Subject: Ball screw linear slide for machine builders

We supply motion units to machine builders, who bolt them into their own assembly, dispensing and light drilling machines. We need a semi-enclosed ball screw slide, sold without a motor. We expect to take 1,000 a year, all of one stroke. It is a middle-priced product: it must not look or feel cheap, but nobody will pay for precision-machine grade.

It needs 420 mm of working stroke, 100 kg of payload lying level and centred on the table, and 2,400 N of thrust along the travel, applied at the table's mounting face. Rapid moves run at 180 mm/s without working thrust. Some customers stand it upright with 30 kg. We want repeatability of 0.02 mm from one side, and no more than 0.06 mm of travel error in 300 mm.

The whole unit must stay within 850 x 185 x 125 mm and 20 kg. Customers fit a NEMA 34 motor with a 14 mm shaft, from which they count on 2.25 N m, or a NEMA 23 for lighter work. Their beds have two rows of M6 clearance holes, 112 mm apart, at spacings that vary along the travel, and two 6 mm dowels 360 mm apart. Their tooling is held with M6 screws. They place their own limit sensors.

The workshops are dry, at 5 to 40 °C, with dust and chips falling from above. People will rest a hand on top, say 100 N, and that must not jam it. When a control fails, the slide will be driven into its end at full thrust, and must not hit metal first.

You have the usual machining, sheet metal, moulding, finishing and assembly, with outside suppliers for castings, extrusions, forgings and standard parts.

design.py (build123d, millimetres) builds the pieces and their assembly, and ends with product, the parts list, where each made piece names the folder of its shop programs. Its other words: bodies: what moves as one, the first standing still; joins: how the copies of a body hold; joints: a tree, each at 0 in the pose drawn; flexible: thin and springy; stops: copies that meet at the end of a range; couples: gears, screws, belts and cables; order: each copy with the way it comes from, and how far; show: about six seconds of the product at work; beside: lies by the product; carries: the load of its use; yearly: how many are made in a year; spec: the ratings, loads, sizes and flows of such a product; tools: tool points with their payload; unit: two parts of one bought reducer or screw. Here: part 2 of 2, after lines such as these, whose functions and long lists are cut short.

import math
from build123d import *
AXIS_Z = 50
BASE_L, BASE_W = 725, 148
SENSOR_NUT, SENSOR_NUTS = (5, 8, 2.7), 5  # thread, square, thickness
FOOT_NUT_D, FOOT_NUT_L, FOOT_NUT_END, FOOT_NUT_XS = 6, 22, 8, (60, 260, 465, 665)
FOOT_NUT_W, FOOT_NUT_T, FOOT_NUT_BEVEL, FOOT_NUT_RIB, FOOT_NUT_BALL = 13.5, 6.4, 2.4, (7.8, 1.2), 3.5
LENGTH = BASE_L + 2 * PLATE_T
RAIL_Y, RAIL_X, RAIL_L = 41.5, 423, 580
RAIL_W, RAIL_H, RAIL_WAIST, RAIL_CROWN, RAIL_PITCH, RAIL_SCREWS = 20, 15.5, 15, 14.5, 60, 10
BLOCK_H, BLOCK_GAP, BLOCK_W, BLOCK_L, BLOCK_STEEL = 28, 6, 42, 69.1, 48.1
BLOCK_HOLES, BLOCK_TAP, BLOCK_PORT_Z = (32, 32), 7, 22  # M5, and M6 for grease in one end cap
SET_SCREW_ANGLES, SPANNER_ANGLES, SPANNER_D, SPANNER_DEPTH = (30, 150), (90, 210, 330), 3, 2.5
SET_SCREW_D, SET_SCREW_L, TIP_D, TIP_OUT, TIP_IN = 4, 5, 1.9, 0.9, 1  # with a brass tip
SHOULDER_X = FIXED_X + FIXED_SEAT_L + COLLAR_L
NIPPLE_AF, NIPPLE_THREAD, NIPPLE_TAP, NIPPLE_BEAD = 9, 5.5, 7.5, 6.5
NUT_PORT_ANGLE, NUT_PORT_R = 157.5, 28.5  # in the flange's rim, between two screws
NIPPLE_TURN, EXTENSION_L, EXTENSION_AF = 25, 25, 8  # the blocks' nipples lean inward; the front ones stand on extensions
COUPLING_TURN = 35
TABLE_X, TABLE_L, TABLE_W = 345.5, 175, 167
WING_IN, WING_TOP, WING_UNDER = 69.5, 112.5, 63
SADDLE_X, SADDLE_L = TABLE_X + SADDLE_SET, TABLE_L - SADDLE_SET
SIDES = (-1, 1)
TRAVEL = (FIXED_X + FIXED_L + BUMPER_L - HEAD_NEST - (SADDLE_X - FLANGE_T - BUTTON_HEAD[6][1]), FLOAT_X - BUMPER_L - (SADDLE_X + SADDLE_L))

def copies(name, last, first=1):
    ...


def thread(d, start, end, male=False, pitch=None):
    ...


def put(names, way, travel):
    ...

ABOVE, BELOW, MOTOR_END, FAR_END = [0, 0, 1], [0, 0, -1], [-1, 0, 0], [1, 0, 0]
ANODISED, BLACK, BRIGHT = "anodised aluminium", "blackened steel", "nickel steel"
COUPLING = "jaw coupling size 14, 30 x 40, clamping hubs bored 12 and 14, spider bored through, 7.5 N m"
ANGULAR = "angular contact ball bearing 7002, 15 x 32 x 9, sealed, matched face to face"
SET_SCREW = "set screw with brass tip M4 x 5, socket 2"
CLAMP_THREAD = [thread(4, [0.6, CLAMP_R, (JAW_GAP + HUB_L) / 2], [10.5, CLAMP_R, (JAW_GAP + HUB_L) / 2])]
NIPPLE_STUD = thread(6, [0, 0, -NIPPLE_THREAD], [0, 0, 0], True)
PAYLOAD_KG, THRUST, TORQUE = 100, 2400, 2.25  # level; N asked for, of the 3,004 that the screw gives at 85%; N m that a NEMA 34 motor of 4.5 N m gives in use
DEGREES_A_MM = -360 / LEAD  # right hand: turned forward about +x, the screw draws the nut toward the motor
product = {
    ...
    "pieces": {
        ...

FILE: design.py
        "Nipple extension": {"bought": f"grease nipple extension M6, hexagon {EXTENSION_AF}, {EXTENSION_L} long", "material": "zinc steel", "finish": "zinc steel", "grams": 9.5,
                             "threads": [NIPPLE_STUD, thread(6, [0, 0, EXTENSION_L], [0, 0, EXTENSION_L - NIPPLE_TAP])]},
        "Rail": {"bought": f"profile rail 20, low (EGR20), {RAIL_L} long", "material": "bearing steel", "finish": "dark grey steel", "grams": 1200},
        "Guide block": {"bought": "profile rail carriage 20, low (EGH20CA), 10.3 kN", "material": "bearing steel", "finish": "dark grey steel", "grams": 240,
                        "threads": [*(thread(5, [i * BLOCK_HOLES[0] / 2, k * BLOCK_HOLES[1] / 2, BLOCK_H], [i * BLOCK_HOLES[0] / 2, k * BLOCK_HOLES[1] / 2, BLOCK_H - BLOCK_TAP]) for i in SIDES for k in SIDES),
                                    thread(6, [BLOCK_L / 2, 0, BLOCK_PORT_Z], [BLOCK_L / 2 - NIPPLE_TAP, 0, BLOCK_PORT_Z])]},
        "Fixed bearing outer ring": {"bought": ANGULAR, "material": "bearing steel", "finish": "ground steel", "grams": 20},
        "Fixed bearing inner ring": {"bought": ANGULAR, "material": "bearing steel", "finish": "ground steel", "grams": 10},
        "Floating bearing outer ring": {"bought": "BEARING 6002", "finish": BLACK},
        "Floating bearing inner ring": {"bought": "BEARING 6002"},
        "Circlip": {"bought": "shaft circlip DIN 471 15 x 1, groove 14.3 x 1.1", "material": "spring steel", "finish": "blackened spring steel", "grams": 0.72, "flexible": True},
        "Coupling screw hub": {"bought": COUPLING, "material": "aluminium", "finish": "aluminium", "grams": 25, "threads": CLAMP_THREAD},
        "Coupling motor hub": {"bought": COUPLING, "material": "aluminium", "finish": "aluminium", "grams": 23, "threads": CLAMP_THREAD},
        "Coupling spider": {"bought": COUPLING, "material": "TPU", "finish": "#c8321e plastic", "grams": 3.5},
        "Clamp screw": {"bought": "ISO4762 M4x12", "finish": BLACK},
        "Set screw": {"bought": SET_SCREW, "material": "steel, 45H", "finish": "black steel", "grams": 0.25, "threads": [thread(SET_SCREW_D, [0, 0, TIP_OUT], [0, 0, SET_SCREW_L], True)]},
        "Set screw tip": {"bought": SET_SCREW, "material": "brass", "finish": "brass", "grams": 0.05},
        "Sensor nut": {"bought": "square nut DIN 562 M5", "material": "steel", "finish": "zinc steel", "grams": 1, "threads": [thread(SENSOR_NUT[0], [0, 0, 0], [0, 0, SENSOR_NUT[2]])]},
        "Mounting nut": {"bought": "T-slot nut for profile, slot 8, M6, drop-in with ball, steel", "material": "mild steel", "finish": "zinc steel", "grams": 13.8,
                         "threads": [thread(FOOT_NUT_D, [0, 0, FOOT_NUT_RIB[1]], [0, 0, -FOOT_NUT_T])]},
        "Plate dowel": {"bought": "ISO2338 4x16"},
        "Table dowel": {"bought": "ISO2338 4x16"},
        "Thrust dowel": {"bought": "ISO2338 6x24"},
        "Upper plate screw": {"bought": "ISO4762 M5x30", "finish": BRIGHT},
        "Lower plate screw": {"bought": "ISO4762 M4x25", "finish": BRIGHT},
        "Rail screw": {"bought": "ISO4762 M5x20"},
        "Support screw": {"bought": "ISO4762 M6x30", "finish": BRIGHT},
        "Retainer screw": {"bought": "ISO7380 M4x12", "finish": BRIGHT},
        "Bumper screw": {"bought": "ISO7380 M3x8", "finish": BRIGHT},
        "Nut screw": {"bought": "ISO7380 M6x20", "finish": BLACK},
        "Inner block screw": {"bought": "ISO4762 M5x25"},
        "Outer block screw": {"bought": "ISO7380 M5x10"},
        "Deck screw": {"bought": "ISO4762 M8x20", "finish": BRIGHT},
    },
    "bodies": {
        "frame": ["Base-1"],
        "spindle": ["Ball screw-1", *copies("Collar", 2), *copies("Fixed bearing inner ring", 2), "Lock nut-1", *copies("Set screw", 2), *copies("Set screw tip", 2),
                    "Floating bearing inner ring-1", "Circlip-1", "Coupling screw hub-1", "Coupling motor hub-1", "Coupling spider-1", *copies("Clamp screw", 2)],
        "carriage": ["Table-1", "Saddle-1", "Ball nut-1", *copies("Wiper", 2), "Grease nipple-1", *copies("Nut screw", 6), *copies("Guide block", 4),
                     *copies("Nipple extension", 2), *copies("Block nipple", 4), *copies("Inner block screw", 8), *copies("Outer block screw", 8), *copies("Table dowel", 2), *copies("Deck screw", 6)],
    },
    "joins": [
        *[[name, "Base-1", "glue"] for name in copies("Side strip", 2)],
        *[[name, "Base-1", "press"] for name in copies("Plate dowel", 4)],
        *[[name, "Saddle-1", "press"] for name in copies("Table dowel", 2)],
        *[[name, "Fixed support-1", "press"] for name in copies("Thrust dowel", 2)],
        *[[name, "Base-1", "rests"] for name in copies("Sensor nut", SENSOR_NUTS) + copies("Mounting nut", 8)],  # captive, and free to slide along their slots
        ["Floating bearing inner ring-1", "Ball screw-1", "press"],  # the journal is ground k5 and drawn at its nominal size
        ["Coupling screw hub-1", "Ball screw-1", "clamp"],
    ],
    "joints": [
        {"name": "screw", "type": "hinge", "on": "frame", "moves": "spindle", "at": [SHOULDER_X, 0, AXIS_Z], "axis": [1, 0, 0], "range": sorted(mm * DEGREES_A_MM for mm in TRAVEL)},
        {"name": "slide", "type": "slide", "on": "frame", "moves": "carriage", "at": [SADDLE_X, 0, AXIS_Z], "axis": [1, 0, 0], "range": list(TRAVEL)},
    ],
    "couples": [{"follows": "slide", "drive": "screw", "ratio": 1 / DEGREES_A_MM, "between": ["Ball nut-1", "Ball screw-1"], "unit": True}],
    # At each end both bumpers are met; one of each pair is named
    "stops": [{"joint": "slide", "at": TRAVEL[0], "between": ["Nut screw-2", "Bumper-2"]}, {"joint": "slide", "at": TRAVEL[1], "between": ["Saddle-1", "Bumper-3"]}],
    # Motor, encoder, brake, limit sensors and their cables are the buyer's: the bare axis has no drive and nothing electric.
    # The screw doesn't lock itself: upright, the axis needs a motor with a brake.
    "tools": [{"on": "Table-1", "at": [TABLE_X + TABLE_L / 2, 0, WING_TOP], "payload_kg": PAYLOAD_KG}],
    "carries": [{"on": ["Table-1"], "newtons": 9.8 * PAYLOAD_KG}],
    "beside": ["Cover-1"],  # in use four ISO 4762 M4 x 20 hold it between the plates; they are left out with the cover off
    # Every screw but the coupling's goes in with medium thread locker.
    "order": [
        {"put": ["Base-1"]},
        put(copies("Rail", 2), FAR_END, BASE_L),  # a spreader between them presses both against their kerbs
        put(copies("Rail screw", 2 * RAIL_SCREWS), ABOVE, 70),
        {"group": "blocks", "steps": [
            {"put": copies("Guide block", 4)},
            put(copies("Nipple extension", 2), MOTOR_END, 10),
            put(copies("Block nipple", 2), MOTOR_END, 10),
            put(copies("Block nipple", 4, 3), FAR_END, 10)]},
        {"group": "saddle", "steps": [
            {"put": ["Saddle-1"]},
            put("@blocks", BELOW, 30),
            put(copies("Inner block screw", 8, 5) + copies("Outer block screw", 8, 5), ABOVE, 30),  # the far row, tight against the saddle's shoulder
            put(copies("Outer block screw", 4), ABOVE, 30),  # the near row hangs on these, finger-tight
            put(copies("Table dowel", 2), ABOVE, 10)]},
        {"group": "fixed end", "steps": [
            {"put": ["Fixed support-1"]},
            *[put([f"Fixed bearing outer ring-{k}", f"Fixed bearing inner ring-{k}"], MOTOR_END, 25) for k in (2, 1)],
            put("Retainer-1", MOTOR_END, 10),
            put(copies("Retainer screw", 4), MOTOR_END, 12),
            put(copies("Bumper", 2), FAR_END, 10),
            put(copies("Bumper screw", 2), FAR_END, 15)]},
        {"group": "floating end", "steps": [
            {"put": ["Floating support-1"]},
            put(copies("Bumper", 4, 3), MOTOR_END, 10),
            put(copies("Bumper screw", 4, 3), MOTOR_END, 15)]},
        {"group": "spindle", "steps": [
            {"put": ["Ball screw-1", "Ball nut-1", *copies("Wiper", 2)]},
            put("Grease nipple-1", [0, math.cos(math.radians(NUT_PORT_ANGLE)), math.sin(math.radians(NUT_PORT_ANGLE))], 10),
            put("@saddle", FAR_END, 410),
            put(copies("Nut screw", 6), MOTOR_END, 25),  # finger-tight
            put("Collar-1", MOTOR_END, 65),
            put("@fixed end", MOTOR_END, 70),
            put("Collar-2", MOTOR_END, 45),
            put("Lock nut-1", MOTOR_END, 40),
            *[put([f"Set screw-{k + 1}", f"Set screw tip-{k + 1}"], [0, math.cos(math.radians(a)), math.sin(math.radians(a))], 8) for k, a in enumerate(SET_SCREW_ANGLES)],
            put(["Floating bearing outer ring-1", "Floating bearing inner ring-1"], FAR_END, 20),
            put("Circlip-1", FAR_END, 6)]},
        put("@spindle", MOTOR_END, LENGTH),
        put(copies("Inner block screw", 4), ABOVE, 35),  # the near row has found its rail; its outer screws are tightened through the shoulder
        put(copies("Thrust dowel", 2), ABOVE, 75),
        # With the fixed support tight, the screw centres the nut: its screws are tightened with the carriage 100 from that support
        put(["Support screw-1", "Support screw-2", "Support screw-4", "Support screw-5"], ABOVE, 75),
        put("@floating end", FAR_END, 35),
        put(["Support screw-3", "Support screw-6"], ABOVE, 75),  # tightened with the carriage at the far end
        {"group": "coupling", "steps": [
            {"put": ["Coupling screw hub-1", "Coupling spider-1", "Coupling motor hub-1"]},
            *[put(f"Clamp screw-{k + 1}", [0, way * math.cos(math.radians(COUPLING_TURN)), way * math.sin(math.radians(COUPLING_TURN))], 20) for k, way in enumerate(SIDES)]]},
        put("@coupling", MOTOR_END, 50),
        *[put(name, MOTOR_END, 50) for name in reversed(copies("Sensor nut", SENSOR_NUTS))],
        *[put([f"Mounting nut-{k}", f"Mounting nut-{k + 4}"], MOTOR_END, BASE_L) for k in (4, 3, 2, 1)],
        *[step for way, plate, first in ((MOTOR_END, "Motor plate-1", 1), (FAR_END, "End plate-1", 3)) for step in (
            put(copies("Plate dowel", first + 1, first), way, 10),
            put(plate, way, 15),
            put(copies("Upper plate screw", first + 1, first) + copies("Lower plate screw", first + 1, first), way, 40))],
        *[put(f"Side strip-{k + 1}", [0, side, 0], 5) for k, side in enumerate(SIDES)],
        put("Table-1", ABOVE, 45),
        put(copies("Deck screw", 6), ABOVE, 35),
        put("Cover-1", ABOVE, 40),
    ],
    "show": [{"move": {"screw": mm * DEGREES_A_MM}, "seconds": seconds} for mm, seconds in ((TRAVEL[1] - 3, 1.5), (TRAVEL[0] + 3, 3), (0, 1.5))],
    "spec": {
        "size": [LENGTH, None, WING_TOP],
        "grams": 17000,
        "work": [{"drive": "screw", "by": "motor", "out": "slide", "travel": 420, "newtons": THRUST, "rated": 1000 * TORQUE}],
        "loads": [{"on": "Table-1", "newtons": 9.8 * PAYLOAD_KG, "way": BELOW, "at": [TABLE_X + TABLE_L / 2, 0, WING_TOP]}, {"joint": "screw", "newton_metres": TORQUE}],
        "mates": [["Motor plate-1", "NEMA 34"], ["Motor plate-1", "NEMA 23"], ["Table-1", "M6"]],
    },
}
